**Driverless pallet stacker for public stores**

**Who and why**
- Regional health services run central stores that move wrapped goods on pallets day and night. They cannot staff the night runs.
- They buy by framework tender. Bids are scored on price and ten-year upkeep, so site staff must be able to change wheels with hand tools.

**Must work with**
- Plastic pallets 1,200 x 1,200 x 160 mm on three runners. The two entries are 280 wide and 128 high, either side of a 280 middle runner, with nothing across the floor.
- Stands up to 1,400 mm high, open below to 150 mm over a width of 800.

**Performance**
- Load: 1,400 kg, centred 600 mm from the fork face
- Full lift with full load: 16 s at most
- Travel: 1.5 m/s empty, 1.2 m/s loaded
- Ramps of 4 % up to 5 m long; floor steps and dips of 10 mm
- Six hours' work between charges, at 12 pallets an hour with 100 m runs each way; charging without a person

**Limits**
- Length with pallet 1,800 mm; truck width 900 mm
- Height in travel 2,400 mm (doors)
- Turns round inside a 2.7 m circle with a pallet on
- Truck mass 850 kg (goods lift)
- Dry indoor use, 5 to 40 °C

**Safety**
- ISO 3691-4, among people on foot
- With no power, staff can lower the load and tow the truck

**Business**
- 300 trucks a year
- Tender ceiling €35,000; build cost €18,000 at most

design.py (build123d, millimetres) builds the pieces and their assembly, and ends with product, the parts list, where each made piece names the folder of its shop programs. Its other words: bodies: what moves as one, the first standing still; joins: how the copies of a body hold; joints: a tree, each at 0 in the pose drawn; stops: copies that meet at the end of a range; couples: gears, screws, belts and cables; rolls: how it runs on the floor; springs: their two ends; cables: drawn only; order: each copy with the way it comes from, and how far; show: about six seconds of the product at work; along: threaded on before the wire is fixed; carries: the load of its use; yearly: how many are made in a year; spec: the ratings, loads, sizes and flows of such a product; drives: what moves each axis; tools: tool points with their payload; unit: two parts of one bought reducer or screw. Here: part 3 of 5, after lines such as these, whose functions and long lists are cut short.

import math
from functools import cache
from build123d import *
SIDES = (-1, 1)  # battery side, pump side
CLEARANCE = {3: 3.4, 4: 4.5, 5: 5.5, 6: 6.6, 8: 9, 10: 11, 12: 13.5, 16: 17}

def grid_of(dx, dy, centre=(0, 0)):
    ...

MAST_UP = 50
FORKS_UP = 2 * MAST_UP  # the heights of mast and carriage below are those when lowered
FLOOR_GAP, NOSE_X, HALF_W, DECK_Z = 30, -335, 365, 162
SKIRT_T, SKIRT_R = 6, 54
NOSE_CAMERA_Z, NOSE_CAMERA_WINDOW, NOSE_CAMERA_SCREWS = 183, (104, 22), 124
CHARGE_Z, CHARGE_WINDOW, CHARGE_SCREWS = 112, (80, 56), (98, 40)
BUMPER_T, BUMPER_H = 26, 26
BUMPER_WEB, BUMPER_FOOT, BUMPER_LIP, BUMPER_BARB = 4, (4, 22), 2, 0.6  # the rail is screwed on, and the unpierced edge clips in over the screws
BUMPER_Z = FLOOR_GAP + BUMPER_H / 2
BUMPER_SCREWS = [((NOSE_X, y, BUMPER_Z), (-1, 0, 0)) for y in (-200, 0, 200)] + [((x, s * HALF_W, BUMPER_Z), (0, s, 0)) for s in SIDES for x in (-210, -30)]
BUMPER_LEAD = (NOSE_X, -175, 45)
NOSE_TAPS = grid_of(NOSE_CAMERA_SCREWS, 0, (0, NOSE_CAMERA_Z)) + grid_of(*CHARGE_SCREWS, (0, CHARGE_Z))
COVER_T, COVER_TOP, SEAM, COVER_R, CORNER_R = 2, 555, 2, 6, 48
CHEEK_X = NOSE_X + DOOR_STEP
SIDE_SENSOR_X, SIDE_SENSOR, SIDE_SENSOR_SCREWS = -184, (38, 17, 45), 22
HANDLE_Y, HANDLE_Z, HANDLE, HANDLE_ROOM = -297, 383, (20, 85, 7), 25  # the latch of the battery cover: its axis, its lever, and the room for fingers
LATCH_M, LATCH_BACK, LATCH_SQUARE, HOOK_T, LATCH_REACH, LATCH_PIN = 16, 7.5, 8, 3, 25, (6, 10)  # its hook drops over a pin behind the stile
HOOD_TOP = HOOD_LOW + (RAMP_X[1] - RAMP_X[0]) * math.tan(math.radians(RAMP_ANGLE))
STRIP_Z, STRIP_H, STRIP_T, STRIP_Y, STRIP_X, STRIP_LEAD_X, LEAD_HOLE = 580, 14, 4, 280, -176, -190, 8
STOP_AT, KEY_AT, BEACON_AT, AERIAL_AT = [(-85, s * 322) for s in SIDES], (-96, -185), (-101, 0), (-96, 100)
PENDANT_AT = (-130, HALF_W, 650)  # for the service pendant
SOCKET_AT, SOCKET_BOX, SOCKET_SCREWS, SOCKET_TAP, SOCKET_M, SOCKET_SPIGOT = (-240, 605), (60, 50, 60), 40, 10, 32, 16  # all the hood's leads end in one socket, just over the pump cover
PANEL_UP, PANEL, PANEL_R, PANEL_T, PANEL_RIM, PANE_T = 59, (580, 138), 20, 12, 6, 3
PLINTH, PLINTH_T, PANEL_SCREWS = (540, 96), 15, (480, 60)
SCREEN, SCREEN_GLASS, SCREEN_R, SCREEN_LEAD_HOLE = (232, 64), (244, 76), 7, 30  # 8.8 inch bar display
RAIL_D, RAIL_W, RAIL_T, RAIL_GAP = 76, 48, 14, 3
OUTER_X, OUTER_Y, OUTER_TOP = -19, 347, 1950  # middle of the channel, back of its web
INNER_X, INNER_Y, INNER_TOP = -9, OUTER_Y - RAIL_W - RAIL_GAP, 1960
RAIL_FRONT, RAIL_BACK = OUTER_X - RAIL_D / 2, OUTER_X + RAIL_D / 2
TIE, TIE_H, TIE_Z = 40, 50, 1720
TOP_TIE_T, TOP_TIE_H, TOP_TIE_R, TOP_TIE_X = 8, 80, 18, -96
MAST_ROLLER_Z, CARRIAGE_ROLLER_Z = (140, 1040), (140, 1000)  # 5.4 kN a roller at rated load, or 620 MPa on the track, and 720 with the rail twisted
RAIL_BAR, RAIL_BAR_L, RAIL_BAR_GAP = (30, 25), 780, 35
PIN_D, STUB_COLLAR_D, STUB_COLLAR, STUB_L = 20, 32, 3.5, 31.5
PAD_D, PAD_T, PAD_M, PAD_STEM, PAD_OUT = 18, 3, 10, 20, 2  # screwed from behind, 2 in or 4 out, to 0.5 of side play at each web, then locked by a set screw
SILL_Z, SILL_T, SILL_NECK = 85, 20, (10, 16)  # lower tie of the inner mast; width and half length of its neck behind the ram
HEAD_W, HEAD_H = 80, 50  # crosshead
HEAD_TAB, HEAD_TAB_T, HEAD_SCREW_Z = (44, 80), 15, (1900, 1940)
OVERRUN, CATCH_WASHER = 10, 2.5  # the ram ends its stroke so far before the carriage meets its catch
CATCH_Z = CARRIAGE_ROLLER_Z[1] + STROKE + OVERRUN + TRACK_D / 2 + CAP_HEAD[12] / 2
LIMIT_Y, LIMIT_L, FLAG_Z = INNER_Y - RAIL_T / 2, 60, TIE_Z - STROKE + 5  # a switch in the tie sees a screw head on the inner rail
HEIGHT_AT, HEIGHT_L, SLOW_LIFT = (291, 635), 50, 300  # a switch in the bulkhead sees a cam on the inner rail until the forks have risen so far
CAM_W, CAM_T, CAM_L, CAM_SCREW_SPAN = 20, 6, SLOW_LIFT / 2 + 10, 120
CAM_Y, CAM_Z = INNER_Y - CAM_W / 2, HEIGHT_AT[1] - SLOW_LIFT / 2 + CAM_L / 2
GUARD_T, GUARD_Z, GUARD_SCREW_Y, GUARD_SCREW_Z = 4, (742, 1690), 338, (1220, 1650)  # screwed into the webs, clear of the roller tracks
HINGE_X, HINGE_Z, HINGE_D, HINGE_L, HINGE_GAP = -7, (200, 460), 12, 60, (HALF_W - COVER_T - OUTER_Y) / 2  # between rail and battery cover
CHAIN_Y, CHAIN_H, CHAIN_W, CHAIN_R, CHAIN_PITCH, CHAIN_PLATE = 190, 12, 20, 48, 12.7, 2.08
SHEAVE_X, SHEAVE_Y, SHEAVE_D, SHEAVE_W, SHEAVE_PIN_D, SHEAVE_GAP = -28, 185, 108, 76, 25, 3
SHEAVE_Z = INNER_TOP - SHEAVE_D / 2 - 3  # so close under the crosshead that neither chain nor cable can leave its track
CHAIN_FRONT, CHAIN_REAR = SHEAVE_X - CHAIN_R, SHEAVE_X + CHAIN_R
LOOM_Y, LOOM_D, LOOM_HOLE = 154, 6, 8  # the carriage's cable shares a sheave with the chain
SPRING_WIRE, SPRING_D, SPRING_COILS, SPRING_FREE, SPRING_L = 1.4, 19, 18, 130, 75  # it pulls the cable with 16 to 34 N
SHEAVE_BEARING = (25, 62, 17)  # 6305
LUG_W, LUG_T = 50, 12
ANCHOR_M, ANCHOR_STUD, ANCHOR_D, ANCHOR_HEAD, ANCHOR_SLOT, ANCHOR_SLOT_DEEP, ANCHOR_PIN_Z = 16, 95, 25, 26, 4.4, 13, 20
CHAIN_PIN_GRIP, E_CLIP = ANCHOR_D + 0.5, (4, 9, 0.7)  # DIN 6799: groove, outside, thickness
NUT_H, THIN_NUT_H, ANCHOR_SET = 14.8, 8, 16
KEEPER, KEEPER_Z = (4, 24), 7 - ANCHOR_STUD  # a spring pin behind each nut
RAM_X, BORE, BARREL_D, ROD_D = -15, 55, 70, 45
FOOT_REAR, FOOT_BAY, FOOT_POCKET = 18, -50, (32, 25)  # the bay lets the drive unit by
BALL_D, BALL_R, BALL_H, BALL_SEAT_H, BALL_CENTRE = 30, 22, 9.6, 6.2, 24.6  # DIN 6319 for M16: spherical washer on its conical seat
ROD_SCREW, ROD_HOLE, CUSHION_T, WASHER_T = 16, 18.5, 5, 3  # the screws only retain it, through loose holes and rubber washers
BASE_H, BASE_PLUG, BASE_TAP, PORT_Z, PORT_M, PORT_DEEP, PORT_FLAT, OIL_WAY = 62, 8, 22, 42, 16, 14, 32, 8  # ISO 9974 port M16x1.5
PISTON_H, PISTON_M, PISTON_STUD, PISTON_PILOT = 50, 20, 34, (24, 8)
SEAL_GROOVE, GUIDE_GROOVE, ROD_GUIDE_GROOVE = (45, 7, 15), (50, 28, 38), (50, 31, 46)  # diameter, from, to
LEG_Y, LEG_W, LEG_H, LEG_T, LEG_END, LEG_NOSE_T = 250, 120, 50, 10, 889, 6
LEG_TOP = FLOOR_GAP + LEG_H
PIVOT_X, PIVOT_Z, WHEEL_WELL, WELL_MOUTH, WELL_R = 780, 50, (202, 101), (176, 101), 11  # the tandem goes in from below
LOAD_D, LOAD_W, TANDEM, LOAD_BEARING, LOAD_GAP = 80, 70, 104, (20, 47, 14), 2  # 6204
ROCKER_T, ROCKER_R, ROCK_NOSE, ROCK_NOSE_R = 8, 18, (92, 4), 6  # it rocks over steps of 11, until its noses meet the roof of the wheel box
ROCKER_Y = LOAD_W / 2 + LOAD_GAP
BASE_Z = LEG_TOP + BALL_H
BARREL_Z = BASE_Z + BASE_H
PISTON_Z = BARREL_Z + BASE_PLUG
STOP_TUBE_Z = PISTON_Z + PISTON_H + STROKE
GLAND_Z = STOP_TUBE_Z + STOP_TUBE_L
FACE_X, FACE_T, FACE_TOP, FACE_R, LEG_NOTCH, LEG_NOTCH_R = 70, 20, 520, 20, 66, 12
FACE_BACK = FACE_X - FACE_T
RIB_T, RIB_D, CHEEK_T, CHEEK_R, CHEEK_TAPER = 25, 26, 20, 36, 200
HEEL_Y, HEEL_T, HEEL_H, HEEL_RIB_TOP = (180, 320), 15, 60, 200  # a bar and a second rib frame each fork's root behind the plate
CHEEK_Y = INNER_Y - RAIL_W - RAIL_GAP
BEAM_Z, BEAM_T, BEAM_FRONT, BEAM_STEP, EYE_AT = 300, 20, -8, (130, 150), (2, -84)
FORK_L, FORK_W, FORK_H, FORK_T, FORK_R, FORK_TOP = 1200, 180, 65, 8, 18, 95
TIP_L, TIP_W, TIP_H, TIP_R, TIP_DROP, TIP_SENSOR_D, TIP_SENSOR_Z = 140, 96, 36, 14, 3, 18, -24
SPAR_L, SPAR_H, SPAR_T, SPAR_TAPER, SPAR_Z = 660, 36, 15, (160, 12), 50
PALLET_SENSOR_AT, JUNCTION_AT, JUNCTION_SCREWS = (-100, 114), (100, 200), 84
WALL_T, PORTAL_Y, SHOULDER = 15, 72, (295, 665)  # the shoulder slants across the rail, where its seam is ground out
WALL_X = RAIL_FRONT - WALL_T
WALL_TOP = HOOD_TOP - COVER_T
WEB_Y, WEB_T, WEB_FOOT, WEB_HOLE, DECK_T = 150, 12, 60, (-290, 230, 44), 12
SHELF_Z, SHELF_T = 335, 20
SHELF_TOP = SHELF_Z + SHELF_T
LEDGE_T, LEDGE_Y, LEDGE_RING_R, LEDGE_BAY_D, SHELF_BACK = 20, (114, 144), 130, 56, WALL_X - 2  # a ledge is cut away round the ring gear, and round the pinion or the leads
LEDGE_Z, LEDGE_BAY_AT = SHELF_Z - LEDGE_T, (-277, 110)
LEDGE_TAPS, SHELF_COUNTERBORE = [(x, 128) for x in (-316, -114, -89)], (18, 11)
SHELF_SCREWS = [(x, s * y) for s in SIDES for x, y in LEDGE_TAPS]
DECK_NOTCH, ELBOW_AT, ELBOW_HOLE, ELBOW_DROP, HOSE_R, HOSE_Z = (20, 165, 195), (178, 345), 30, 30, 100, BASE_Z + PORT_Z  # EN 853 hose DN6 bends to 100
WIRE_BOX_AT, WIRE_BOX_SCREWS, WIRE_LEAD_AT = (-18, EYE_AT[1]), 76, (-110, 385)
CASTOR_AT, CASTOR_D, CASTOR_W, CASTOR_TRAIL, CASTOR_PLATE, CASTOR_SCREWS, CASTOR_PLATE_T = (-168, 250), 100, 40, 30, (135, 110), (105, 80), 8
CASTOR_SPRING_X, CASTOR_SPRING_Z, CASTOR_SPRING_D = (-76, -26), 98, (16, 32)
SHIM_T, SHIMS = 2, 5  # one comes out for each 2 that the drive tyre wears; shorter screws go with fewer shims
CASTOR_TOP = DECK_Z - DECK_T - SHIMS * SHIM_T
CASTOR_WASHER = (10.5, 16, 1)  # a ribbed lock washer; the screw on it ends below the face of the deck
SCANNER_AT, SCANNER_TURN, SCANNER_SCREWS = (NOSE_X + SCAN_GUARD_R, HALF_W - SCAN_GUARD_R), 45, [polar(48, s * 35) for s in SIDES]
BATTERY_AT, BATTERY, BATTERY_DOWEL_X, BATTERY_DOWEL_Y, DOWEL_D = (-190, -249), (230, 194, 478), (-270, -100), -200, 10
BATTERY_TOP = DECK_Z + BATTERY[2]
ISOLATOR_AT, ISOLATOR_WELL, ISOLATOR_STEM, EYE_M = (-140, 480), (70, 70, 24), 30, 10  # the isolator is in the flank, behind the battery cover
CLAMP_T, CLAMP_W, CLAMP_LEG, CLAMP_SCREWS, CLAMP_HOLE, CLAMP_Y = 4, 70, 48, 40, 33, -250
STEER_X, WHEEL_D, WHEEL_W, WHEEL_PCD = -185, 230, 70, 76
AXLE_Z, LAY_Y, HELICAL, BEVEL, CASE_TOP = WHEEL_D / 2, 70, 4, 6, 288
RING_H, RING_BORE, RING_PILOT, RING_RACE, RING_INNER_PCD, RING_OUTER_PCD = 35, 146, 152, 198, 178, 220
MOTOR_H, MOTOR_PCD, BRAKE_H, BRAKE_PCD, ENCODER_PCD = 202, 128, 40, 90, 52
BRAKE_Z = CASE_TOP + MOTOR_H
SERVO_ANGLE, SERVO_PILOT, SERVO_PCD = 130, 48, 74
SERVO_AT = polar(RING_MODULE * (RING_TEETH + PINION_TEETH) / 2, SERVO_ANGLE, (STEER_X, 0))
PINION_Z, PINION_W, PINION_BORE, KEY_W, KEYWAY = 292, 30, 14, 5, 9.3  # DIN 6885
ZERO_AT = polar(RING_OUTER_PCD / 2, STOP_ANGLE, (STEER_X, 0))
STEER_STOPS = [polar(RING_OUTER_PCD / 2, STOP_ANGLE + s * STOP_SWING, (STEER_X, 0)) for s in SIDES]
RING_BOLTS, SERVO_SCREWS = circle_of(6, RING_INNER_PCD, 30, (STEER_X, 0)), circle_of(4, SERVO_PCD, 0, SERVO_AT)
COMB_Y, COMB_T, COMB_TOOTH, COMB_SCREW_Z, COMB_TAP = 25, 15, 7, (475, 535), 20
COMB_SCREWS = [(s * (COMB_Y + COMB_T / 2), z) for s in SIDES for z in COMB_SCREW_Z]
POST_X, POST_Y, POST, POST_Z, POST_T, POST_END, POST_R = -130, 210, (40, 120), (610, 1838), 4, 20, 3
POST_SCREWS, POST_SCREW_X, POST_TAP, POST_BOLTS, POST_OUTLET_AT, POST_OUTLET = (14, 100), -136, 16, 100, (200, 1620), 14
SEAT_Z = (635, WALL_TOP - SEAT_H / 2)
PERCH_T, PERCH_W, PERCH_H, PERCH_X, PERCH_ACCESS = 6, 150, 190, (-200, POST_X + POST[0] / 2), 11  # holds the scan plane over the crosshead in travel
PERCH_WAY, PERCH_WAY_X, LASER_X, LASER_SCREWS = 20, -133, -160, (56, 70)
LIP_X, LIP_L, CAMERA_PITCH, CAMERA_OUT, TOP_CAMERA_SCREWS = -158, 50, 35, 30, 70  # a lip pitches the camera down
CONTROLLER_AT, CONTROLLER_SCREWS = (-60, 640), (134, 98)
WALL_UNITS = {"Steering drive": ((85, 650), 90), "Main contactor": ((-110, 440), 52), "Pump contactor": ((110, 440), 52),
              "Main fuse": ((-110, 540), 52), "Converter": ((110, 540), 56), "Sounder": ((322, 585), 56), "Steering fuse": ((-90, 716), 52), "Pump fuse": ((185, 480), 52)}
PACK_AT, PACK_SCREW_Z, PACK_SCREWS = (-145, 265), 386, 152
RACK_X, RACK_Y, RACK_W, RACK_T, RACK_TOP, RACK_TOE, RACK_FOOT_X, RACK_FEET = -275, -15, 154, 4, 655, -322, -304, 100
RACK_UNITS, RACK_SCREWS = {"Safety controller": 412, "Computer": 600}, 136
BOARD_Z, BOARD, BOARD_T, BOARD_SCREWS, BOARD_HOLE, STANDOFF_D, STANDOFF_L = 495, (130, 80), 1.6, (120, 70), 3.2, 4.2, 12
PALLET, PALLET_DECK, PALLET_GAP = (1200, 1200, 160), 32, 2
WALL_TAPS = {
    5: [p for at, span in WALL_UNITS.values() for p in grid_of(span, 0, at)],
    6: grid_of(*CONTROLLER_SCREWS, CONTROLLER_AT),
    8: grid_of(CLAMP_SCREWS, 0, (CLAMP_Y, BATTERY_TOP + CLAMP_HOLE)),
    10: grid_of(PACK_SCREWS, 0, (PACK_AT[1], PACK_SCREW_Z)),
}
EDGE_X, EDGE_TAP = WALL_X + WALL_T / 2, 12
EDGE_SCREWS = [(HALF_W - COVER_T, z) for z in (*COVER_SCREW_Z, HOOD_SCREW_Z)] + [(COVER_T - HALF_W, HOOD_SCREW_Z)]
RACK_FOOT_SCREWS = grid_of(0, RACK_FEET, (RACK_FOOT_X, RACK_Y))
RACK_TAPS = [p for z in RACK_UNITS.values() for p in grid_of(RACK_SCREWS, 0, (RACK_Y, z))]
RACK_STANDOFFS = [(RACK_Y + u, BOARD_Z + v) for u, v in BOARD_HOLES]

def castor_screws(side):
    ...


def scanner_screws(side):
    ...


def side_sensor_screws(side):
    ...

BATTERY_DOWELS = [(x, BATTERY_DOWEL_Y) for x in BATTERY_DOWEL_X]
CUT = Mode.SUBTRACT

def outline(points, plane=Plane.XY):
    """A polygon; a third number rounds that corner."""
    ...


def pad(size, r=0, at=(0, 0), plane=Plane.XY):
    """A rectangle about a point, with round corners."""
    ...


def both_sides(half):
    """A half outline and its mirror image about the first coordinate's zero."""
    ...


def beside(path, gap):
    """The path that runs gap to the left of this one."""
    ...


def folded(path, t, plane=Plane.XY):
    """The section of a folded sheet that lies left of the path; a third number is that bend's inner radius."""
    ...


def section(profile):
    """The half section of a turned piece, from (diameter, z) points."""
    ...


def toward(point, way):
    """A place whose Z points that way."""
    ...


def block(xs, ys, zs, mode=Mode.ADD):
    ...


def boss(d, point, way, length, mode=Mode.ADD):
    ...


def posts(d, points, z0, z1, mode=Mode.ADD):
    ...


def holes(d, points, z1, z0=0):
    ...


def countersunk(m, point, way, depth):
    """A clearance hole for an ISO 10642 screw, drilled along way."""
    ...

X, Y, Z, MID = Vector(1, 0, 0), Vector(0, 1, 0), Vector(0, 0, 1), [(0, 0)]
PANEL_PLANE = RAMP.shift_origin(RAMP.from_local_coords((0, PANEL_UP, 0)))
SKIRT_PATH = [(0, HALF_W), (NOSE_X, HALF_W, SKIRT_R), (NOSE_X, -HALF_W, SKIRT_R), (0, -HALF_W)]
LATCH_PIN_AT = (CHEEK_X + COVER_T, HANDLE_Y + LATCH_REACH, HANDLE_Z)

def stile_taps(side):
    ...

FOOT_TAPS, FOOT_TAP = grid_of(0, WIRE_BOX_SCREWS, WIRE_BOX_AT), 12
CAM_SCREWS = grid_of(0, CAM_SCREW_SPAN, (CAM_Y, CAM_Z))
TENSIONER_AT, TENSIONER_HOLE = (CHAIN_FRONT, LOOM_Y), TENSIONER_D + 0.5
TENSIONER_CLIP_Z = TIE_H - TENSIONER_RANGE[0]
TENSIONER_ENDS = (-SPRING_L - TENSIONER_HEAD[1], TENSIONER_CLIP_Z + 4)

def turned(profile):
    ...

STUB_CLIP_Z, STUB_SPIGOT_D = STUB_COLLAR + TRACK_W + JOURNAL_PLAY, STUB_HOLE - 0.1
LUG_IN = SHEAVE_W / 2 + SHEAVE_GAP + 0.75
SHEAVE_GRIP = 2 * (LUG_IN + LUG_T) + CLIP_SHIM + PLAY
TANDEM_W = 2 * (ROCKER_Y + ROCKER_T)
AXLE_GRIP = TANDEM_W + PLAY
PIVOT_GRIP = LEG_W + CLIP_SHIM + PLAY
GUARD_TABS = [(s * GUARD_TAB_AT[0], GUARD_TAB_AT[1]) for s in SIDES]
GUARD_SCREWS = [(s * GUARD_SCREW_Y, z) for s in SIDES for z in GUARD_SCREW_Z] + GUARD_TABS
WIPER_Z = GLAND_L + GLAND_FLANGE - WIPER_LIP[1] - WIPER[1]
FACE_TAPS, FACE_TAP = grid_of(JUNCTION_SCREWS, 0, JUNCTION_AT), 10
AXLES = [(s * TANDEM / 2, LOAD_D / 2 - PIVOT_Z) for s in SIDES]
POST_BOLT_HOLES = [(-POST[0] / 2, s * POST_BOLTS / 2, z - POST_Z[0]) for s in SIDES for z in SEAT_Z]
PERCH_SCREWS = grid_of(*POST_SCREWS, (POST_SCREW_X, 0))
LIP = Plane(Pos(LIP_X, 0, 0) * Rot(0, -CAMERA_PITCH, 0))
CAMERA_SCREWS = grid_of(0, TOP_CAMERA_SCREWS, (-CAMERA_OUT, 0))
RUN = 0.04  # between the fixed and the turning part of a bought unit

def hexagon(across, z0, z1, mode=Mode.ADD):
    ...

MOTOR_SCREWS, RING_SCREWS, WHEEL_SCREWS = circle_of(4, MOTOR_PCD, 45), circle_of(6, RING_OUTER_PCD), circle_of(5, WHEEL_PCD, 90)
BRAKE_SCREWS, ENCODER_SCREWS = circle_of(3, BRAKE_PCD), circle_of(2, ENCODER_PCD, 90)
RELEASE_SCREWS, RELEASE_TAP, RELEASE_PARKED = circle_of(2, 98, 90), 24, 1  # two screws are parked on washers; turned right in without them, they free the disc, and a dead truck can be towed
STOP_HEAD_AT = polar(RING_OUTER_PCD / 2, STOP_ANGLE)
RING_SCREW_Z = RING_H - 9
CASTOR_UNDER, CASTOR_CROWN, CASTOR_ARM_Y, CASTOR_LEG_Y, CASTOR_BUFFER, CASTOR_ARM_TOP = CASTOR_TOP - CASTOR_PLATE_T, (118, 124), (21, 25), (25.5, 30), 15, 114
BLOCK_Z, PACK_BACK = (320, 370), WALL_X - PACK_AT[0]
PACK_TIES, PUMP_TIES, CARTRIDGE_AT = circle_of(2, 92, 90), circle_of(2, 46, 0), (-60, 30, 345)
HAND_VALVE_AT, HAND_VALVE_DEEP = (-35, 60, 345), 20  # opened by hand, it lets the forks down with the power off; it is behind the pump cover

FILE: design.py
@cache
def make_pump_motor():
    with BuildPart() as p:
        revolve(section([(0, 322), (14, 322), (14, BLOCK_Z[1]), (114, BLOCK_Z[1]), (114, 520), (110, 520), (110, 555, 10), (0, 555)]), Axis.Z)
        for s in SIDES:
            boss(14, (-40, s * 20, 500), -X, 30)
        holes(CLEARANCE[6], PACK_TIES, 555, BLOCK_Z[1])
        holes(11, PACK_TIES, 555, 536)
    return p.part


@cache
def make_gear_pump():
    with BuildPart() as p:
        extrude(pad((66, 56), 14, plane=Plane.XY.offset(250)), 70)
        posts(12, [(0, 14)], 190, 250)
        posts(44, [(0, 14)], 174, 190)  # strainer
        holes(CLEARANCE[8], PUMP_TIES, BLOCK_Z[0], 250)
    return p.part


@cache
def make_oil_tank():
    with BuildPart() as p:
        extrude(pad((176, 150), 20, (-21, 0), Plane.XY.offset(DECK_Z)), 146)
        posts(108, MID, 300, BLOCK_Z[0])
        posts(32, [(-82, 0)], 300, 322)  # filler and breather
        extrude(pad((170, 144), 17, (-21, 0), Plane.XY.offset(DECK_Z + 3)), 140, mode=CUT)
        holes(102, MID, BLOCK_Z[0], 300)
    return p.part


@cache
def make_lowering_valve():
    return turned([(0, -22), (20, -22), (20, 0), (24, 0), (24, 12), (36, 12), (36, 62, 2), (16, 62), (16, 70), (0, 70)])


@cache
def make_lowering_screw():
    return turned([(0, -HAND_VALVE_DEEP), (3, -HAND_VALVE_DEEP), (7, -14), (10, -14), (10, 8), (26, 8), (26, 22, 2), (0, 22)])


@cache
def make_burst_valve():
    with BuildPart() as p:
        posts(PORT_M, MID, -12, 30)
        hexagon(22, 0, 10)
        holes(OIL_WAY, MID, 30, -12)
    return p.part


@cache
def make_hose_elbow():
    """Its outlet points along +X."""
    reach = RAM_X - WALL_X
    with BuildPart() as p:
        revolve(section([(0, -12), (PORT_M, -12), (PORT_M, 0), (22, 0), (22, WALL_T + 3), (PORT_M + 1, WALL_T + 3), (PORT_M + 1, reach + 9, 3), (0, reach + 9)]), Axis.Z)
        hexagon(22, WALL_T + 3, WALL_T + 13)
        boss(PORT_M, (0, 0, reach), X, ELBOW_DROP)
        holes(OIL_WAY, MID, reach + OIL_WAY / 2 + 1, -12)
        boss(OIL_WAY - 1, (0, 0, reach), X, ELBOW_DROP, CUT)
    return p.part


BATTERY_TAPS = grid_of(0, CLAMP_SCREWS, (WALL_X - CLAMP_HOLE, CLAMP_Y))
BATTERY_POLES = [(-150, -290), (-150, -235), (-245, -290), (-245, -235)]  # touch-proof, keyed plug sockets: load plus and minus, charge plus and minus
ISOLATOR = Plane(origin=(ISOLATOR_AT[0], BATTERY_AT[1] - BATTERY[1] / 2 + ISOLATOR_WELL[2], ISOLATOR_AT[1]), x_dir=X, z_dir=-Y)


@cache
def make_battery():
    with BuildPart() as p:
        extrude(pad(BATTERY[:2], 12, BATTERY_AT), BATTERY[2])
        for x, y in BATTERY_POLES:
            block((x - 12, x + 12), (y - 10, y + 10), (BATTERY[2], BATTERY[2] + 20))
        holes(8, BATTERY_TAPS, BATTERY[2], BATTERY[2] - 16)
        holes(EYE_M, [BATTERY_AT], BATTERY[2], BATTERY[2] - 20)
        holes(DOWEL_D + 0.3, BATTERY_DOWELS, 14)
        extrude(pad(ISOLATOR_WELL[:2], 8, plane=ISOLATOR.shift_origin(ISOLATOR.origin - Z * DECK_Z)), ISOLATOR_WELL[2], mode=CUT)
        boss(STEM_D, ISOLATOR.origin - Z * DECK_Z, Y, ISOLATOR_STEM, CUT)
    return p.part


@cache
def make_battery_isolator():
    with BuildPart() as p:
        posts(48, MID, 0, 8)
        posts(STEM_D, MID, -ISOLATOR_STEM, 0)
        extrude(pad((12, 46), 5, plane=Plane.XY.offset(8)), 20)
        boss(6, (-6, 14, 19), X, 12, CUT)  # for a padlock
    return p.part


# ---------------------------------------------------------------- bought: electrics; Z points away from what they are screwed to

EAR_T = 4


def eared(span, height, depth, m, r=4):
    """A case between two screw ears."""
    extrude(pad((span + 2.4 * m, min(height, 30)), 3), EAR_T)
    extrude(pad((span - 2.4 * m, height), r), depth)
    holes(CLEARANCE[m], grid_of(span, 0), EAR_T)


def add_sockets(name):
    """A keyed socket for each lead that plugs into this unit."""
    place = Plane(AT[name][0])
    for run in LEADS.values():
        for unit, (end, inward) in zip(run["plugs"], (run["corners"][:2], run["corners"][:-3:-1])):
            if unit == name:
                root = place.to_local_coords(end)
                boss(run["d"] + 4, root, place.to_local_coords(inward) - root, SOCKET_L)


def fins(width, height, z0, z1):
    for k in range(-(width // 20) + 1, width // 20):
        block((10 * k - 3, 10 * k + 3), (-height / 2, height / 2), (z0, z1), CUT)


@cache
def make_traction_controller():
    with BuildPart() as p:
        extrude(pad((150, 114), 6), 8)
        extrude(pad((118, 108), 8), 44)
        posts(14, [(20 * k, -30) for k in range(-2, 3)], 44, 58)  # B+, B-, U, V, W
        holes(CLEARANCE[6], grid_of(*CONTROLLER_SCREWS), 8)
        add_sockets("Traction controller")
    return p.part


@cache
def make_steering_drive():
    with BuildPart() as p:
        eared(WALL_UNITS["Steering drive"][1], 76, 36, 5)
        fins(70, 76, 30, 36)
        add_sockets("Steering drive")
    return p.part


@cache
def make_contactor():
    with BuildPart() as p:
        eared(WALL_UNITS["Main contactor"][1], 62, 44, 5, 8)
        posts(14, grid_of(0, 30), 44, 58)
    return p.part


@cache
def make_main_fuse():
    with BuildPart() as p:
        eared(WALL_UNITS["Main fuse"][1], 66, 24, 5)
        posts(14, grid_of(0, 40), 24, 38)
    return p.part


@cache
def make_steering_fuse():
    with BuildPart() as p:
        eared(WALL_UNITS["Steering fuse"][1], 26, 16, 5)
        posts(12, grid_of(20, 0), 16, 28)
    return p.part


@cache
def make_converter():
    with BuildPart() as p:
        eared(WALL_UNITS["Converter"][1], 76, 30, 5)
        fins(44, 76, 25, 30)
        add_sockets("Converter")
    return p.part


@cache
def make_sounder():
    with BuildPart() as p:
        eared(WALL_UNITS["Sounder"][1], 44, 28, 5, 18)
        holes(26, MID, 28, 22)
    return p.part


@cache
def make_computer():
    with BuildPart() as p:
        eared(RACK_SCREWS, 96, 46, 4)
        fins(120, 96, 38, 46)
        add_sockets("Computer")
    return p.part


@cache
def make_safety_controller():
    with BuildPart() as p:
        eared(RACK_SCREWS, 56, 44, 4)
        for s in SIDES:
            block((-56, 56), (s * 18, s * 28), (34, 44), CUT)  # terminal rows
        add_sockets("Safety controller")
    return p.part


@cache
def make_junction_box():
    with BuildPart() as p:
        eared(JUNCTION_SCREWS, 56, 24, 5)
    return p.part


@cache
def make_wire_encoder():
    with BuildPart() as p:
        eared(WIRE_BOX_SCREWS, 56, 62, 5, 8)
        posts(10, [(0, WIRE_BOX_AT[0] - EYE_AT[0])], 62, 76)
    return p.part


@cache
def make_wire_eye():
    return turned([(0, -18), (6, -18), (9, -6), (9, 0), (5, 0), (5, 12), (0, 12)])


@cache
def make_barrel_sensor(d, length):
    """The sensing face is on Z = 0."""
    return turned([(0, 0), (d, 0), (d, length - 8), (d - 3, length - 8), (d - 3, length), (0, length)])


SCANNER_BODY = 54


@cache
def make_scanner_body():
    with BuildPart() as p:
        revolve(section([(0, 0), (80, 0), (80, -SCANNER_BODY, 6), (0, -SCANNER_BODY)]), Axis.Z)
        with BuildSketch():
            for ear in SCANNER_SCREWS:
                SlotCenterPoint(Vector(ear) * 0.75, ear, 14)
        extrude(amount=-EAR_T)
        holes(CLEARANCE[5], SCANNER_SCREWS, 0, -EAR_T)
    return p.part


@cache
def make_scanner_window():
    return turned([(0, -SCANNER_BODY), (68, -SCANNER_BODY), (54, -86, 3), (0, -86)])


@cache
def make_side_sensor():
    with BuildPart() as p:
        extrude(pad((SIDE_SENSOR[0], SIDE_SENSOR[1]), 2, (0, 12 - SIDE_SENSOR[1] / 2)), SIDE_SENSOR[2])
        fillet(p.edges().group_by(Axis.Z)[-1], 1.5)
        boss(18, (0, 12, 26), -Y, 1.5, CUT)
        holes(4, grid_of(SIDE_SENSOR_SCREWS, 0), 11)
    return p.part


@cache
def make_nose_camera():
    with BuildPart() as p:
        extrude(pad((138, 32), 10), 4)
        extrude(pad((NOSE_CAMERA_WINDOW[0] - 2, NOSE_CAMERA_WINDOW[1] - 2), 4), -12)
        holes(12, grid_of(60, 0) + MID, 4, 2.5)
        holes(CLEARANCE[4], grid_of(NOSE_CAMERA_SCREWS, 0), 4)
    return p.part


CHARGE_PAD, CHARGE_PITCH, CHARGE_STUD_SPAN = (84, 26), 34, 50
CHARGE_STUDS = grid_of(CHARGE_STUD_SPAN, CHARGE_PITCH)


@cache
def make_charge_block():
    with BuildPart() as p:
        extrude(pad((112, 70), 6), 4)
        extrude(pad((CHARGE_WINDOW[0] - 2, CHARGE_WINDOW[1] - 2), 4), -15)
        holes(6, CHARGE_STUDS, 4, -8)
        holes(CLEARANCE[4], grid_of(*CHARGE_SCREWS), 4)
    return p.part


@cache
def make_charge_pad():
    with BuildPart() as p:
        extrude(pad(CHARGE_PAD, 4), 3)
        posts(6, grid_of(CHARGE_STUD_SPAN, 0), -9, 0)
    return p.part


@cache
def make_top_camera():
    with BuildPart() as p:
        extrude(pad((34, 90), 6), 44)
        for y in (-26, 0, 26):
            boss(16, (-17, y, 24), X, 2, CUT)
        holes(5, grid_of(0, TOP_CAMERA_SCREWS), 10)
    return p.part


@cache
def make_laser_base():
    with BuildPart() as p:
        extrude(pad((76, 88), 8), 6)
        posts(78, MID, 0, 56)
        holes(CLEARANCE[5], grid_of(*LASER_SCREWS), 6)
    return p.part


@cache
def make_laser_head():
    return turned([(0, 56), (70, 56), (74, 96), (78, 96), (78, 108, 4), (0, 108)])


STEM_D = 22


def panel_device(profile, below):
    return turned([(0, -below), (STEM_D, -below), (STEM_D, 0), *profile])


@cache
def make_stop_body():
    return panel_device([(32, 0), (32, 10), (22, 17), (0, 17)], 36)


@cache
def make_stop_cap():
    return turned([(0, 17), (24, 17), (40, 22), (40, 33, 6), (0, 35)])


@cache
def make_key_switch():
    with BuildPart() as p:
        add(panel_device([(30, 0), (30, 12, 2), (0, 12)], 34))
        extrude(pad((26, 8), 3, plane=Plane.XY.offset(12)), 16)
    return p.part


@cache
def make_beacon_base():
    return panel_device([(44, 0), (44, 6), (76, 9), (76, 14), (0, 14)], 18)


@cache
def make_beacon_lens():
    return turned([(70, 14), (76, 14), (76, 88, 20), (0, 88), (0, 85), (70, 85, 17)])


@cache
def make_aerial():
    return panel_device([(34, 0), (28, 14, 4), (0, 14)], 18)


@cache
def make_pendant_socket():
    return panel_device([(30, 0), (30, 3), (26, 3), (26, 12, 2), (0, 12)], 24)


SOCKET_TAPS = [(x, SOCKET_BOX[1] / 2, SOCKET_BOX[2] / 2) for x, _ in grid_of(SOCKET_SCREWS, 0)]
HOOD_PLUG_L = 64


@cache
def make_hood_socket():
    with BuildPart() as p:
        extrude(pad(SOCKET_BOX[:2], 4), SOCKET_BOX[2])
        posts(SOCKET_M, MID, -SOCKET_SPIGOT, 0)
        for point in SOCKET_TAPS:
            boss(4, point, -Y, SOCKET_TAP, CUT)
    return p.part


@cache
def make_hood_plug():
    """Its coupling ring screws on to the socket; the key and the contacts are left off"""
    return turned([(0, -HOOD_PLUG_L), (36, -HOOD_PLUG_L, 2), (36, -28), (42, -28), (42, -2), (SOCKET_M, -2), (SOCKET_M, -SOCKET_SPIGOT), (0, -SOCKET_SPIGOT)])


@cache
def make_light_strip():
    path = [(CHEEK_X, STRIP_Y), (CHEEK_X, HALF_W, CORNER_R + COVER_T), (STRIP_X, HALF_W)]
    with BuildPart() as p:
        extrude(folded(path, STRIP_T), STRIP_H / 2, both=True)
    return p.part


@cache
def make_touch_screen():
    with BuildPart() as p:
        extrude(pad(SCREEN_GLASS, 3), PANE_T)
        extrude(pad(SCREEN, SCREEN_R), -20)
    return p.part


def round_skirt(out, t, height, mode=Mode.ADD):
    """A band that stands so far out from the skirt, about the bumper's middle."""
    path = beside([(x, y, *[v + SKIRT_T + out for v in r]) for x, y, *r in SKIRT_PATH[::-1]], out)
    extrude(folded(path, t, Plane.XY.offset(BUMPER_Z)), height / 2, both=True, mode=mode)


BUMPER_RAIL_T = BUMPER_WEB + BUMPER_FOOT[0] + BUMPER_LIP


def bumper_foot(mode):
    round_skirt(BUMPER_WEB, *BUMPER_FOOT, mode)
    round_skirt(BUMPER_WEB + BUMPER_FOOT[0], BUMPER_LIP, BUMPER_FOOT[1] - 2 * BUMPER_BARB, mode)


@cache
def make_bumper_rail():
    with BuildPart() as p:
        round_skirt(0, BUMPER_RAIL_T, BUMPER_H)
        bumper_foot(CUT)
        for point, out in BUMPER_SCREWS:
            countersunk(5, Vector(point) + Vector(out) * BUMPER_WEB, -Vector(out), BUMPER_WEB)
        boss(6, BUMPER_LEAD, -X, BUMPER_WEB, CUT)
    return p.part


@cache
def make_bumper():
    with BuildPart() as p:
        round_skirt(BUMPER_RAIL_T, BUMPER_T - BUMPER_RAIL_T, BUMPER_H)
        fillet([e for e in p.edges() if abs(e.center().Z - BUMPER_Z) > 12 and e.center().X < -1 and min(abs((e @ 0).X - NOSE_X + BUMPER_T), abs(abs((e @ 0).Y) - HALF_W - BUMPER_T)) < 0.1], 9)
        bumper_foot(Mode.ADD)
    return p.part


LATCH_FLANGE, LATCH_SPINDLE = (24, 8), 12

@cache
def make_latch_body():
    return turned([(LATCH_SPINDLE + RUN, RUN - LATCH_BACK), (LATCH_M, RUN - LATCH_BACK), (LATCH_M, 0), (LATCH_FLANGE[0], 0), (*LATCH_FLANGE, 2), (LATCH_SPINDLE + RUN, LATCH_FLANGE[1])])


@cache
def make_cover_handle():
    wide, long, t = HANDLE
    with BuildPart() as p:
        extrude(pad((wide, long), wide / 2 - 1, (0, (wide - long) / 2), Plane.XY.offset(HANDLE_ROOM)), t)
        fillet(p.edges().group_by(Axis.Z)[-1], 2)
        posts(wide - 2, MID, LATCH_FLANGE[1] + RUN, HANDLE_ROOM)
        posts(LATCH_SPINDLE, MID, -LATCH_BACK, HANDLE_ROOM)
        extrude(pad((LATCH_SQUARE, LATCH_SQUARE), plane=Plane.XY.offset(-LATCH_BACK)), 0.3 - HOOK_T)
        holes(4, MID, 0, -LATCH_BACK - HOOK_T)
        block((-1, 1), (-4, 4), (HANDLE_ROOM, HANDLE_ROOM + t), CUT)  # key slot
    return p.part


@cache
def make_hinge_half(pin):
    """Half of a weld-on hinge; its ridge points along +Y."""
    half, (z0, z1) = HINGE_L / 2, (0, HINGE_L / 2) if pin else (HINGE_L / 2 + RUN, HINGE_L)
    with BuildPart() as p:
        posts(HINGE_D, MID, z0, z1)
        extrude(outline(both_sides([(4.5, 3.5), (1.5, HINGE_GAP)]), Plane.XY.offset(z0)), z1 - z0)
        posts(7 if pin else 7 + RUN, MID, half, half + (20 if pin else 22), Mode.ADD if pin else CUT)
    return p.part


# ---------------------------------------------------------------- the load

@cache
def make_pallet():
    length, width, height = PALLET
    with BuildPart() as p:
        extrude(pad((length, width), 45, (length / 2, 0)), height)
        for s in SIDES:
            block((0, length), (s * 140, s * 420), (0, height - PALLET_DECK), CUT)
            extrude(pad((275, 80), 10, (length / 2 + s * 288, 84), Plane.XZ), width, both=True, mode=CUT)
    return p.part


# ---------------------------------------------------------------- places

MAST, FORKS, DRIVE = Pos(0, 0, MAST_UP), Pos(0, 0, FORKS_UP), Pos(STEER_X, 0, 0)
HERE = [Location()]


def level(points, z):
    return [Pos(x, y, z) for x, y in points]


def under(points, z):
    return [toward((x, y, z), -Z) for x, y in points]


def across(x):
    """For a plate drawn in (y, z), from x toward the forks."""
    return Plane.YZ.offset(x).location


def along(y0, y1, x=0, z=0):
    """For a plate drawn in (x, z), between two values of y."""
    return Plane(origin=(x, max(y0, y1), z), x_dir=X, z_dir=-Y).location


def facing_nose(x, y, z):
    return Plane(origin=(x, y, z), x_dir=-Y, z_dir=-X).location


def on_wall(points, proud=0):
    return [facing_nose(WALL_X - proud, y, z) for y, z in points]


def on_rack(points, proud=0):
    return [facing_nose(RACK_X - proud, y, z) for y, z in points]


def half_turn(side):
    return Rot(0, 0, 90 + side * 90)


# Track rollers: the middle of each stub's collar face, and the way it points
TRACKS = [((OUTER_X, s * INNER_Y, z + MAST_UP), s * Y) for s in SIDES for z in MAST_ROLLER_Z] + [((INNER_X, s * CHEEK_Y, z + FORKS_UP), s * Y) for s in SIDES for z in CARRIAGE_ROLLER_Z]
STUBS = [toward(*t) for t in TRACKS]
SHEAVES = [toward((SHEAVE_X, s * SHEAVE_Y, SHEAVE_Z + MAST_UP), s * Y) for s in SIDES]
ANCHOR_SEATS = [(CHAIN_FRONT, s * CHAIN_Y, TIE_Z + TIE_H / 2, TIE_H) for s in SIDES] + [(CHAIN_REAR, s * CHAIN_Y, BEAM_Z + BEAM_T + FORKS_UP, BEAM_T) for s in SIDES]
ANCHORS = [Pos(x, y, z + ANCHOR_SET) for x, y, z, _ in ANCHOR_SEATS]
CHAIN_PINS = [p * toward((0, -ANCHOR_D / 2, ANCHOR_PIN_Z), Y) for p in ANCHORS]
ROLLER_AT = [(PIVOT_X + x, s * LEG_Y, PIVOT_Z + z) for s in SIDES for x, z in AXLES]
ROLLERS = [toward(p, Y) for p in ROLLER_AT]
PIVOTS = [toward((PIVOT_X, s * LEG_Y, PIVOT_Z), Y) for s in SIDES]
CASTORS = [Pos(CASTOR_AT[0], s * CASTOR_AT[1], 0) for s in SIDES]
SCANNERS = [Pos(SCANNER_AT[0], s * SCANNER_AT[1], DECK_Z - DECK_T) * Rot(0, 0, -s * SCANNER_TURN) for s in SIDES]
AXLE = DRIVE * Plane(origin=(0, 0, AXLE_Z), x_dir=X, z_dir=Y).location
MOTOR, BRAKE = DRIVE * Pos(0, 0, CASE_TOP), DRIVE * Pos(0, 0, BRAKE_Z)
SERVO, PINION = Pos(*SERVO_AT, SHELF_TOP), Pos(*SERVO_AT, PINION_Z) * Rot(0, 0, SERVO_ANGLE + 180)
PACK, PANEL_AT = Pos(*PACK_AT, 0), PANEL_PLANE.location
PERCH = Pos(0, POST_Y, POST_Z[1])
RAM = lambda z: Pos(RAM_X, 0, z)
PISTON = RAM(PISTON_Z + MAST_UP)
WIRE_BOX = Pos(*WIRE_BOX_AT, LEG_TOP) * Rot(0, 0, 90)
DEVICES = [*STOP_AT, KEY_AT, BEACON_AT, AERIAL_AT]
TIPS = [FORKS * Pos(FACE_X + FORK_L - TIP_L, s * LEG_Y, FORK_TOP) for s in SIDES]
SPAR_Y = FORK_W / 2 - FORK_T
BALL_SEATS = [RAM(LEG_TOP), RAM(INNER_TOP - BALL_H + MAST_UP)]
CUSHIONS = [*under([(RAM_X, 0)], FLOOR_GAP + FOOT_POCKET[1]), RAM(INNER_TOP + HEAD_H + MAST_UP)]
TENSIONER = Pos(*TENSIONER_AT, TIE_Z - TIE_H / 2)
LATCH, HINGE_AT = facing_nose(CHEEK_X, HANDLE_Y, HANDLE_Z), (HINGE_X, -OUTER_Y - HINGE_GAP)
LATCH_END = LATCH * Pos(0, 0, -LATCH_BACK - HOOK_T)
HOOD_SOCKET = Pos(SOCKET_AT[0], HALF_W - COVER_T - SOCKET_BOX[1] / 2, SOCKET_AT[1] - SOCKET_BOX[2] / 2)


def both_ends(places, z):
    """At z on each side of the middle, pointing outward."""
    return [p * flip * Pos(0, 0, z) for p in places for flip in (Rot(180, 0, 0), Location())]


AT = {
    # chassis
    "Bulkhead": [across(WALL_X)],
    "Web": [along(s * WEB_Y, s * (WEB_Y - WEB_T)) for s in SIDES],
    "Drive shelf": level(MID, SHELF_Z),
    "Shelf ledge": [Pos(0, 0, LEDGE_Z + LEDGE_T / 2) * Rot(90 - s * 90, 0, 0) for s in SIDES],
    "Ledge screw": level(SHELF_SCREWS, SHELF_TOP - SHELF_COUNTERBORE[1]),
    "Battery deck": level(MID, DECK_Z - DECK_T),
    "Pump deck": level(MID, DECK_Z - DECK_T),
    "Skirt": HERE, "Battery stile": HERE, "Pump stile": HERE,
    "Leg": [Pos(0, s * LEG_Y, FLOOR_GAP + LEG_H / 2) * Rot(90 - s * 90, 0, 0) for s in SIDES],
    "Wheel box": level(grid_of(0, 2 * LEG_Y), FLOOR_GAP + LEG_H / 2),
    "Leg nose": [Pos(0, s * LEG_Y, FLOOR_GAP + LEG_H / 2) * across(LEG_END) for s in SIDES],
    "Cylinder foot": level(MID, FLOOR_GAP),
    "Post seat": on_wall([(POST_Y, z) for z in SEAT_Z]),
    "Outer rail A": [Pos(OUTER_X, -OUTER_Y)],
    "Outer rail B": [Pos(OUTER_X, OUTER_Y) * half_turn(1)],
    "Middle tie": level(MID, TIE_Z - TIE_H / 2),
    "Top tie": level(MID, OUTER_TOP - TOP_TIE_H),
    "Guard tab": [Pos(0, y, z) * across(RAIL_FRONT) for y, z in GUARD_TABS],
    # tandems and castors
    "Rocker plate": [along(s * LEG_Y + u * ROCKER_Y, s * LEG_Y + u * (ROCKER_Y + ROCKER_T), PIVOT_X, PIVOT_Z) for s in SIDES for u in SIDES],
    "Rocker bush": both_ends(PIVOTS, TANDEM_W / 2),
    "Roller core": ROLLERS, "Roller tyre": ROLLERS,
    "Roller bearing outer": both_ends(ROLLERS, LOAD_W / 2 - LOAD_BEARING[2]),
    "Roller bearing inner": both_ends(ROLLERS, LOAD_W / 2 - LOAD_BEARING[2]),
    "Roller spacer": both_ends(ROLLERS, LOAD_W / 2),
    "Roller axle": [p * Pos(0, 0, -TANDEM_W / 2) for p in ROLLERS],
    "Axle clip": [p * Pos(0, 0, AXLE_GRIP - TANDEM_W / 2) for p in ROLLERS],
    "Pivot pin": [p * Pos(0, 0, -LEG_W / 2) for p in PIVOTS],
    "Pivot clip": [p * Pos(0, 0, PIVOT_GRIP - LEG_W / 2) for p in PIVOTS],
    "Pivot shim": [p * Pos(0, 0, LEG_W / 2) for p in PIVOTS],
    "Castor plate": CASTORS, "Castor fork": CASTORS, "Castor arm": CASTORS,
    "Castor spring": [p * toward((CASTOR_SPRING_X[0], 0, CASTOR_SPRING_Z), X) for p in CASTORS],
    "Castor wheel": [p * toward((CASTOR_TRAIL, 0, CASTOR_D / 2), Y) for p in CASTORS],
    "Castor shim": [p * Pos(0, 0, CASTOR_TOP + k * SHIM_T) for p in CASTORS for k in range(SHIMS)],
    "Castor washer": under(castor_screws(-1) + castor_screws(1), CASTOR_UNDER),
    "Castor screw": under(castor_screws(-1) + castor_screws(1), CASTOR_UNDER - CASTOR_WASHER[2]),
    # drive unit
    "Gearbox housing": [DRIVE], "Layshaft": [DRIVE * Pos(0, LAY_Y)], "Input pinion": [DRIVE], "Wheel shaft": [AXLE],
    "Wheel bearing": [AXLE * Pos(0, 0, z) for z in (22, 84)],
    "Shaft seal": [AXLE * Pos(0, 0, 13)],
    "Layshaft bearing": [DRIVE * Pos(0, LAY_Y, z) for z in (192, 232)],
    "Wheel hub": [AXLE], "Drive tyre": [AXLE],
    "Wheel screw": [AXLE * p for p in under(WHEEL_SCREWS, -10)],
    "Motor case": [MOTOR], "Motor stator": [MOTOR], "Motor rotor": [MOTOR],
    "Motor bearing": [MOTOR * Pos(0, 0, z) for z in (2, MOTOR_H - 16)],
    "Motor screw": [MOTOR * p for p in level(MOTOR_SCREWS, 10)],
    "Brake body": [BRAKE], "Brake disc": [BRAKE * Pos(0, 0, 4)],
    "Brake screw": [BRAKE * p for p in level(BRAKE_SCREWS, BRAKE_H)],
    "Release screw": [BRAKE * p for p in level(RELEASE_SCREWS, BRAKE_H + RELEASE_PARKED)],
    "Release washer": [BRAKE * p for p in level(RELEASE_SCREWS, BRAKE_H)],
    "Encoder case": [BRAKE * Pos(0, 0, BRAKE_H)], "Encoder magnet": [BRAKE * Pos(0, 0, BRAKE_H + 4)],
    "Encoder screw": [BRAKE * p for p in level(ENCODER_SCREWS, BRAKE_H + 3)],
    # steering
    "Ring gear": [MOTOR], "Ring inner": [MOTOR],
    "Ring screw": [MOTOR * p for p in level(RING_SCREWS, RING_SCREW_Z)],
    "Steering dog": [MOTOR * Pos(*STOP_HEAD_AT, RING_H)],
    "Shelf bolt": level(RING_BOLTS, SHELF_TOP),
    "Steering stop": under(STEER_STOPS, SHELF_Z),
    "Zero switch": level([ZERO_AT], SHELF_Z - 2),
    "Servo case": [SERVO], "Servo rotor": [SERVO], "Servo output": [SERVO * Rot(0, 0, SERVO_ANGLE + 180)],
    "Servo key": [PINION], "Steering pinion": [PINION],
    "Pinion washer": [PINION * Pos(0, 0, -2)],
    "Pinion screw": under([SERVO_AT], PINION_Z - 2),
    "Servo screw": level(SERVO_SCREWS, SHELF_TOP + 8),
    # cylinder
    "Cylinder base": [RAM(BASE_Z)], "Cylinder barrel": [RAM(BARREL_Z)], "Stop tube": [RAM(STOP_TUBE_Z)], "Gland": [RAM(GLAND_Z)],
    "Ball seat": BALL_SEATS, "Ball washer": BALL_SEATS,
    "Rubber washer": CUSHIONS, "Ram washer": [p * Pos(0, 0, CUSHION_T) for p in CUSHIONS],
    "Base screw": [CUSHIONS[0] * Pos(0, 0, CUSHION_T + WASHER_T)],
    "Rod guide ring": [RAM(GLAND_Z + ROD_GUIDE_GROOVE[1] + 0.15)],
    "Wiper": [RAM(GLAND_Z + WIPER_Z)],
    "Burst valve": [toward((RAM_X, PORT_FLAT, HOSE_Z), Y)],
    "Piston": [PISTON], "Piston rod": [PISTON * Pos(0, 0, PISTON_H)],
    "Piston seal": [PISTON * Pos(0, 0, SEAL_GROOVE[1] + 0.5)],
    "Guide ring": [PISTON * Pos(0, 0, GUIDE_GROOVE[1] + 0.15)],
    "Rod screw": [CUSHIONS[1] * Pos(0, 0, CUSHION_T + WASHER_T)],
    # inner mast
    "Inner rail A": [MAST * Pos(INNER_X, -INNER_Y)],
    "Inner rail B": [MAST * Pos(INNER_X, INNER_Y) * half_turn(1)],
    "Inner sill": level(MID, SILL_Z + MAST_UP),
    "Rail bar": [MAST * Pos(OUTER_X, s * (INNER_Y + RAIL_BAR[1] / 2), MAST_ROLLER_Z[1] + z) for s in SIDES for z in (-RAIL_BAR_GAP - RAIL_BAR_L, RAIL_BAR_GAP)],
    "Height cam": [MAST * facing_nose(INNER_X - RAIL_D / 2, CAM_Y, CAM_Z)],
    "Cam screw": [MAST * facing_nose(INNER_X - RAIL_D / 2 - CAM_T, y, z) for y, z in CAM_SCREWS],
    "Height switch": [toward((RAIL_FRONT + 2, *HEIGHT_AT), -X)],
    "Crosshead": level([(RAM_X, 0)], INNER_TOP + MAST_UP),
    "Crosshead tab": [along(s * (INNER_Y - RAIL_T), s * (INNER_Y - RAIL_T - HEAD_TAB_T), INNER_X, INNER_TOP + MAST_UP) for s in SIDES],
    "Crosshead screw": [toward((INNER_X, s * INNER_Y, z + MAST_UP), s * Y) for s in SIDES for z in HEAD_SCREW_Z],
    "Carriage stop": [toward((INNER_X, s * (INNER_Y - RAIL_T - CATCH_WASHER), CATCH_Z + MAST_UP), -s * Y) for s in SIDES],
    "Stop washer": [toward((INNER_X, s * (INNER_Y - RAIL_T), CATCH_Z + MAST_UP), -s * Y) for s in SIDES],
    "Sheave lug": [along(s * SHEAVE_Y + u * LUG_IN, s * SHEAVE_Y + u * (LUG_IN + LUG_T), SHEAVE_X, SHEAVE_Z + MAST_UP) for s in SIDES for u in SIDES],
    "Sheave": SHEAVES,
    "Sheave bearing outer": both_ends(SHEAVES, SHEAVE_W / 2 - SHEAVE_BEARING[2]),
    "Sheave bearing inner": both_ends(SHEAVES, SHEAVE_W / 2 - SHEAVE_BEARING[2]),
    "Sheave spacer": both_ends(SHEAVES, SHEAVE_W / 2),
    "Sheave pin": [p * Pos(0, 0, -LUG_IN - LUG_T) for p in SHEAVES],
    "Sheave shim": [p * Pos(0, 0, LUG_IN + LUG_T) for p in SHEAVES],
    "Sheave clip": [p * Pos(0, 0, SHEAVE_GRIP - LUG_IN - LUG_T) for p in SHEAVES],
    "Roller stub": STUBS,
    "Thrust pad": [p * Pos(0, 0, STUB_L + PAD_OUT) for p in STUBS],
    "Pad lock screw": [p * under(MID, STUB_L + PAD_OUT - PAD_STEM - PAD_M)[0] for p in STUBS],
    "Track roller inner": [p * Pos(0, 0, STUB_COLLAR) for p in STUBS],
    "Track roller": [p * Pos(0, 0, STUB_COLLAR) for p in STUBS],
    "Stub clip": [p * Pos(0, 0, STUB_CLIP_Z) for p in STUBS],
    "Chain anchor": ANCHORS, "Chain end": [p * Pos(0, 0, ANCHOR_PIN_Z) for p in ANCHORS],
    "Anchor keeper": [p * toward((0, p.position.Y / CHAIN_Y * KEEPER[1] / 2, KEEPER_Z), -Y * p.position.Y) for p in ANCHORS],
    "Chain pin": CHAIN_PINS, "Chain pin clip": [p * Pos(0, 0, CHAIN_PIN_GRIP) for p in CHAIN_PINS],
    "Anchor jam nut": [Pos(x, y, z) for x, y, z, _ in ANCHOR_SEATS],
    "Anchor nut": [Pos(x, y, z - t - NUT_H) for x, y, z, t in ANCHOR_SEATS],
    "Mast guard": [across(RAIL_FRONT - GUARD_T)],
    "Guard screw": [toward((RAIL_FRONT - GUARD_T, y, z), -X) for y, z in GUARD_SCREWS],
    "Limit switch": [toward((RAIL_FRONT + 2, LIMIT_Y, TIE_Z), -X)],
    "Limit flag": [toward((INNER_X - RAIL_D / 2, LIMIT_Y, FLAG_Z + MAST_UP), -X)],
    "Tensioner tube": [TENSIONER], "Tensioner spring": [TENSIONER * Pos(0, 0, -SPRING_L)], "Tensioner clip": [TENSIONER * Pos(0, 0, TENSIONER_CLIP_Z)],
    "Loom gland": [TENSIONER * under(MID, TENSIONER_ENDS[0])[0], FORKS * Pos(CHAIN_REAR, LOOM_Y, BEAM_Z + BEAM_T)],
    # carriage
    "Carriage plate": [FORKS * across(FACE_BACK)],
    "Carriage cheek": [FORKS * along(s * CHEEK_Y, s * (CHEEK_Y - CHEEK_T)) for s in SIDES],
    "Carriage rib": [FORKS * along(s * (OUTER_Y - 2), s * (OUTER_Y - 2 - RIB_T)) for s in SIDES],
    "Heel rib": [FORKS * along(s * HEEL_Y[0], s * (HEEL_Y[0] - RIB_T)) for s in SIDES],
    "Heel bar": [FORKS * Pos(0, s * sum(HEEL_Y) / 2, 0) * across(FACE_BACK - HEEL_T) for s in SIDES],
    "Carriage beam": level(MID, BEAM_Z + FORKS_UP),
    "Fork": [FORKS * Pos(FACE_X, s * LEG_Y, FORK_TOP) for s in SIDES],
    "Fork tip": TIPS,
    "Fork spar": [FORKS * Pos(FACE_X, s * LEG_Y + u * SPAR_Y, SPAR_Z) * Rot(u * 90, 0, 0) for s in SIDES for u in SIDES],
    "Tip sensor": [p * toward((TIP_L - 1, 0, TIP_SENSOR_Z), -X) for p in TIPS],
    "Pallet sensor": [FORKS * toward((FACE_X - 1, *PALLET_SENSOR_AT), -X)],
    "Sensor nut": [Pos(*ZERO_AT, SHELF_TOP), toward((RAIL_FRONT - TIE, LIMIT_Y, TIE_Z), -X), FORKS * toward((FACE_BACK, *PALLET_SENSOR_AT), -X), toward((WALL_X, *HEIGHT_AT), -X)],
    "Tip sensor nut": [p * toward((TIP_L - FORK_T, 0, TIP_SENSOR_Z), -X) for p in TIPS],
    "Junction box": [FORKS * facing_nose(FACE_BACK, *JUNCTION_AT)],
    "Junction screw": [FORKS * facing_nose(FACE_BACK - EAR_T, y, z) for y, z in FACE_TAPS],
    "Wire eye": level([EYE_AT], BEAM_Z + FORKS_UP),
    "Wire encoder": [WIRE_BOX],
    "Wire encoder screw": level(FOOT_TAPS, LEG_TOP + EAR_T),
    # hydraulic pack, battery
    "Valve block": [PACK], "Pump motor": [PACK], "Gear pump": [PACK], "Oil tank": [PACK],
    "Lowering valve": [PACK * toward(CARTRIDGE_AT, -X)],
    "Lowering screw": [PACK * toward(HAND_VALVE_AT, Y)],
    "Motor tie": [PACK * p for p in level(PACK_TIES, 536)], "Pump tie": [PACK * p for p in under(PUMP_TIES, 250)],
    "Pack screw": on_wall(WALL_TAPS[10], 10),
    "Hose elbow": [Plane(origin=(WALL_X, *ELBOW_AT), x_dir=-Z, z_dir=X).location],
    "Battery": level(MID, DECK_Z), "Battery isolator": [ISOLATOR.location], "Battery eye": level([BATTERY_AT], BATTERY_TOP),
    "Battery dowel": level(BATTERY_DOWELS, DECK_Z - DECK_T),
    "Battery clamp": [Pos(WALL_X, CLAMP_Y, BATTERY_TOP)],
    "Clamp screw": level(BATTERY_TAPS, BATTERY_TOP + CLAMP_T) + on_wall(WALL_TAPS[8], CLAMP_T),
    # electronics
    "Traction controller": on_wall([CONTROLLER_AT]),
    "Controller screw": on_wall(WALL_TAPS[6], 8),
    **{name: on_wall([at]) for name, (at, _) in WALL_UNITS.items()},
    "Unit screw": on_wall(WALL_TAPS[5], EAR_T),
    "Lead comb A": [along(-COMB_Y, -COMB_Y - COMB_T, STEER_X)], "Lead comb B": [along(COMB_Y, COMB_Y + COMB_T, STEER_X)],
    "Comb screw": [toward((RAIL_FRONT, y, z), X) for y, z in COMB_SCREWS],
    "Electronics plate": HERE,
    "Plate screw": level(RACK_FOOT_SCREWS, SHELF_TOP + RACK_T),
    **{name: on_rack([(RACK_Y, z)]) for name, z in RACK_UNITS.items()},
    "Rack screw": on_rack(RACK_TAPS, EAR_T),
    "Standoff": on_rack(RACK_STANDOFFS, -RACK_T),
    "Interface board": on_rack([(RACK_Y, BOARD_Z)], STANDOFF_L - RACK_T),
    "Board screw": on_rack(RACK_STANDOFFS, STANDOFF_L - RACK_T + BOARD_T),
    # sensors in the skirt
    "Scanner body": SCANNERS, "Scanner window": SCANNERS,
    "Scanner screw": under(scanner_screws(-1) + scanner_screws(1), DECK_Z - DECK_T - EAR_T),
    "Side sensor": [Pos(SIDE_SENSOR_X, s * (HALF_W - 12), DECK_Z) * half_turn(-s) for s in SIDES],
    "Side sensor screw": under(side_sensor_screws(-1) + side_sensor_screws(1), DECK_Z - DECK_T),
    "Nose camera": [facing_nose(NOSE_X, 0, NOSE_CAMERA_Z)],
    "Charge block": [facing_nose(NOSE_X, 0, CHARGE_Z)],
    "Charge pad": [facing_nose(NOSE_X - 4, y, z) for y, z in grid_of(0, CHARGE_PITCH, (0, CHARGE_Z))],
    "Nose screw": [facing_nose(NOSE_X - 4, y, z) for y, z in NOSE_TAPS],
    "Skirt bush": [toward(Vector(BUMPER_LEAD) + X * SKIRT_T, -X)], "Bulkhead bush": [toward((WALL_X, *WIRE_LEAD_AT), X)],
    "Hood bush": [toward((STRIP_LEAD_X, s * (HALF_W - COVER_T), STRIP_Z), s * Y) for s in SIDES],
    "Bumper rail": HERE, "Bumper": HERE,
    "Bumper screw": [toward(Vector(point) + Vector(out) * BUMPER_WEB, out) for point, out in BUMPER_SCREWS],
    # post
    "Post": [Pos(POST_X, POST_Y, POST_Z[0])],
    "Post bolt": [toward((POST_X + x, POST_Y + y, POST_Z[0] + z), -X) for x, y, z in POST_BOLT_HOLES],
    "Post grommet": [toward((POST_X + POST[0] / 2, *POST_OUTLET_AT), -X)],
    "Laser bracket": [PERCH], "Bracket grommet": [PERCH * Pos(PERCH_WAY_X, 0)],
    "Bracket screw": [PERCH * p for p in level(PERCH_SCREWS, PERCH_T)],
    "Laser base": [PERCH * Pos(LASER_X, 0, PERCH_H)], "Laser head": [PERCH * Pos(LASER_X, 0, PERCH_H)],
    "Laser screw": [PERCH * p for p in level(grid_of(*LASER_SCREWS, (LASER_X, 0)), PERCH_H + 6)],
    "Top camera": [PERCH * LIP.location * Pos(-CAMERA_OUT, 0, PERCH_T)],
    "Camera screw": [PERCH * LIP.location * p for p in under(CAMERA_SCREWS, 0)],
    # covers and hood
    "Battery cover": HERE, "Pump cover": HERE, "Front cover": HERE, "Hood wall": HERE, "Hood lid": HERE,
    "Flank screw": [toward((EDGE_X, math.copysign(HALF_W, y), z), Y * y) for y, z in EDGE_SCREWS],
    "Front screw": [toward((x - COVER_T, y, z), -X) for x, y, z in stile_taps(-1) + stile_taps(1)],
    "Hinge post": [Pos(*HINGE_AT, z) for z in HINGE_Z], "Hinge socket": [Pos(*HINGE_AT, z) * half_turn(1) for z in HINGE_Z],
    "Latch body": [LATCH], "Latch nut": [LATCH * under(MID, -COVER_T)[0]], "Latch pin": [toward(LATCH_PIN_AT, X)],
    "Cover handle": [LATCH], "Latch hook": [LATCH_END],
    "Handle washer": [LATCH_END * under(MID, 0)[0]], "Handle screw": [LATCH_END * under(MID, -1)[0]],
    "Light strip": [Pos(0, 0, STRIP_Z) * Rot(90 - s * 90, 0, 0) for s in SIDES],
    "Panel plinth": [PANEL_AT], "Panel frame": [PANEL_AT * Pos(0, 0, PLINTH_T)],
    "Panel pane": [PANEL_AT * Pos(0, 0, PLINTH_T + PANEL_T - PANE_T)],
    "Touch screen": [PANEL_AT * Pos(0, 0, PLINTH_T + PANEL_T - PANE_T)],
    "Panel screw": [PANEL_AT * p for p in under(grid_of(*PANEL_SCREWS), -COVER_T)],
    "Stop button": level(STOP_AT, HOOD_TOP), "Stop cap": level(STOP_AT, HOOD_TOP),
    "Key switch": level([KEY_AT], HOOD_TOP), "Aerial": level([AERIAL_AT], HOOD_TOP),
    "Beacon base": level([BEACON_AT], HOOD_TOP), "Beacon lens": level([BEACON_AT], HOOD_TOP),
    "Pendant socket": [toward(PENDANT_AT, Y)],
    "Panel nut": [*under(DEVICES, WALL_TOP), toward(Vector(PENDANT_AT) - Y * COVER_T, -Y)],
    "Hood socket": [HOOD_SOCKET], "Hood plug": [HOOD_SOCKET],
    "Socket screw": [toward((x, HALF_W, z), Y) for x, z in grid_of(SOCKET_SCREWS, 0, SOCKET_AT)],

    "Pallet": [FORKS * Pos(FACE_X + PALLET_GAP, 0, FORK_TOP + PALLET_DECK - PALLET[2])],
}
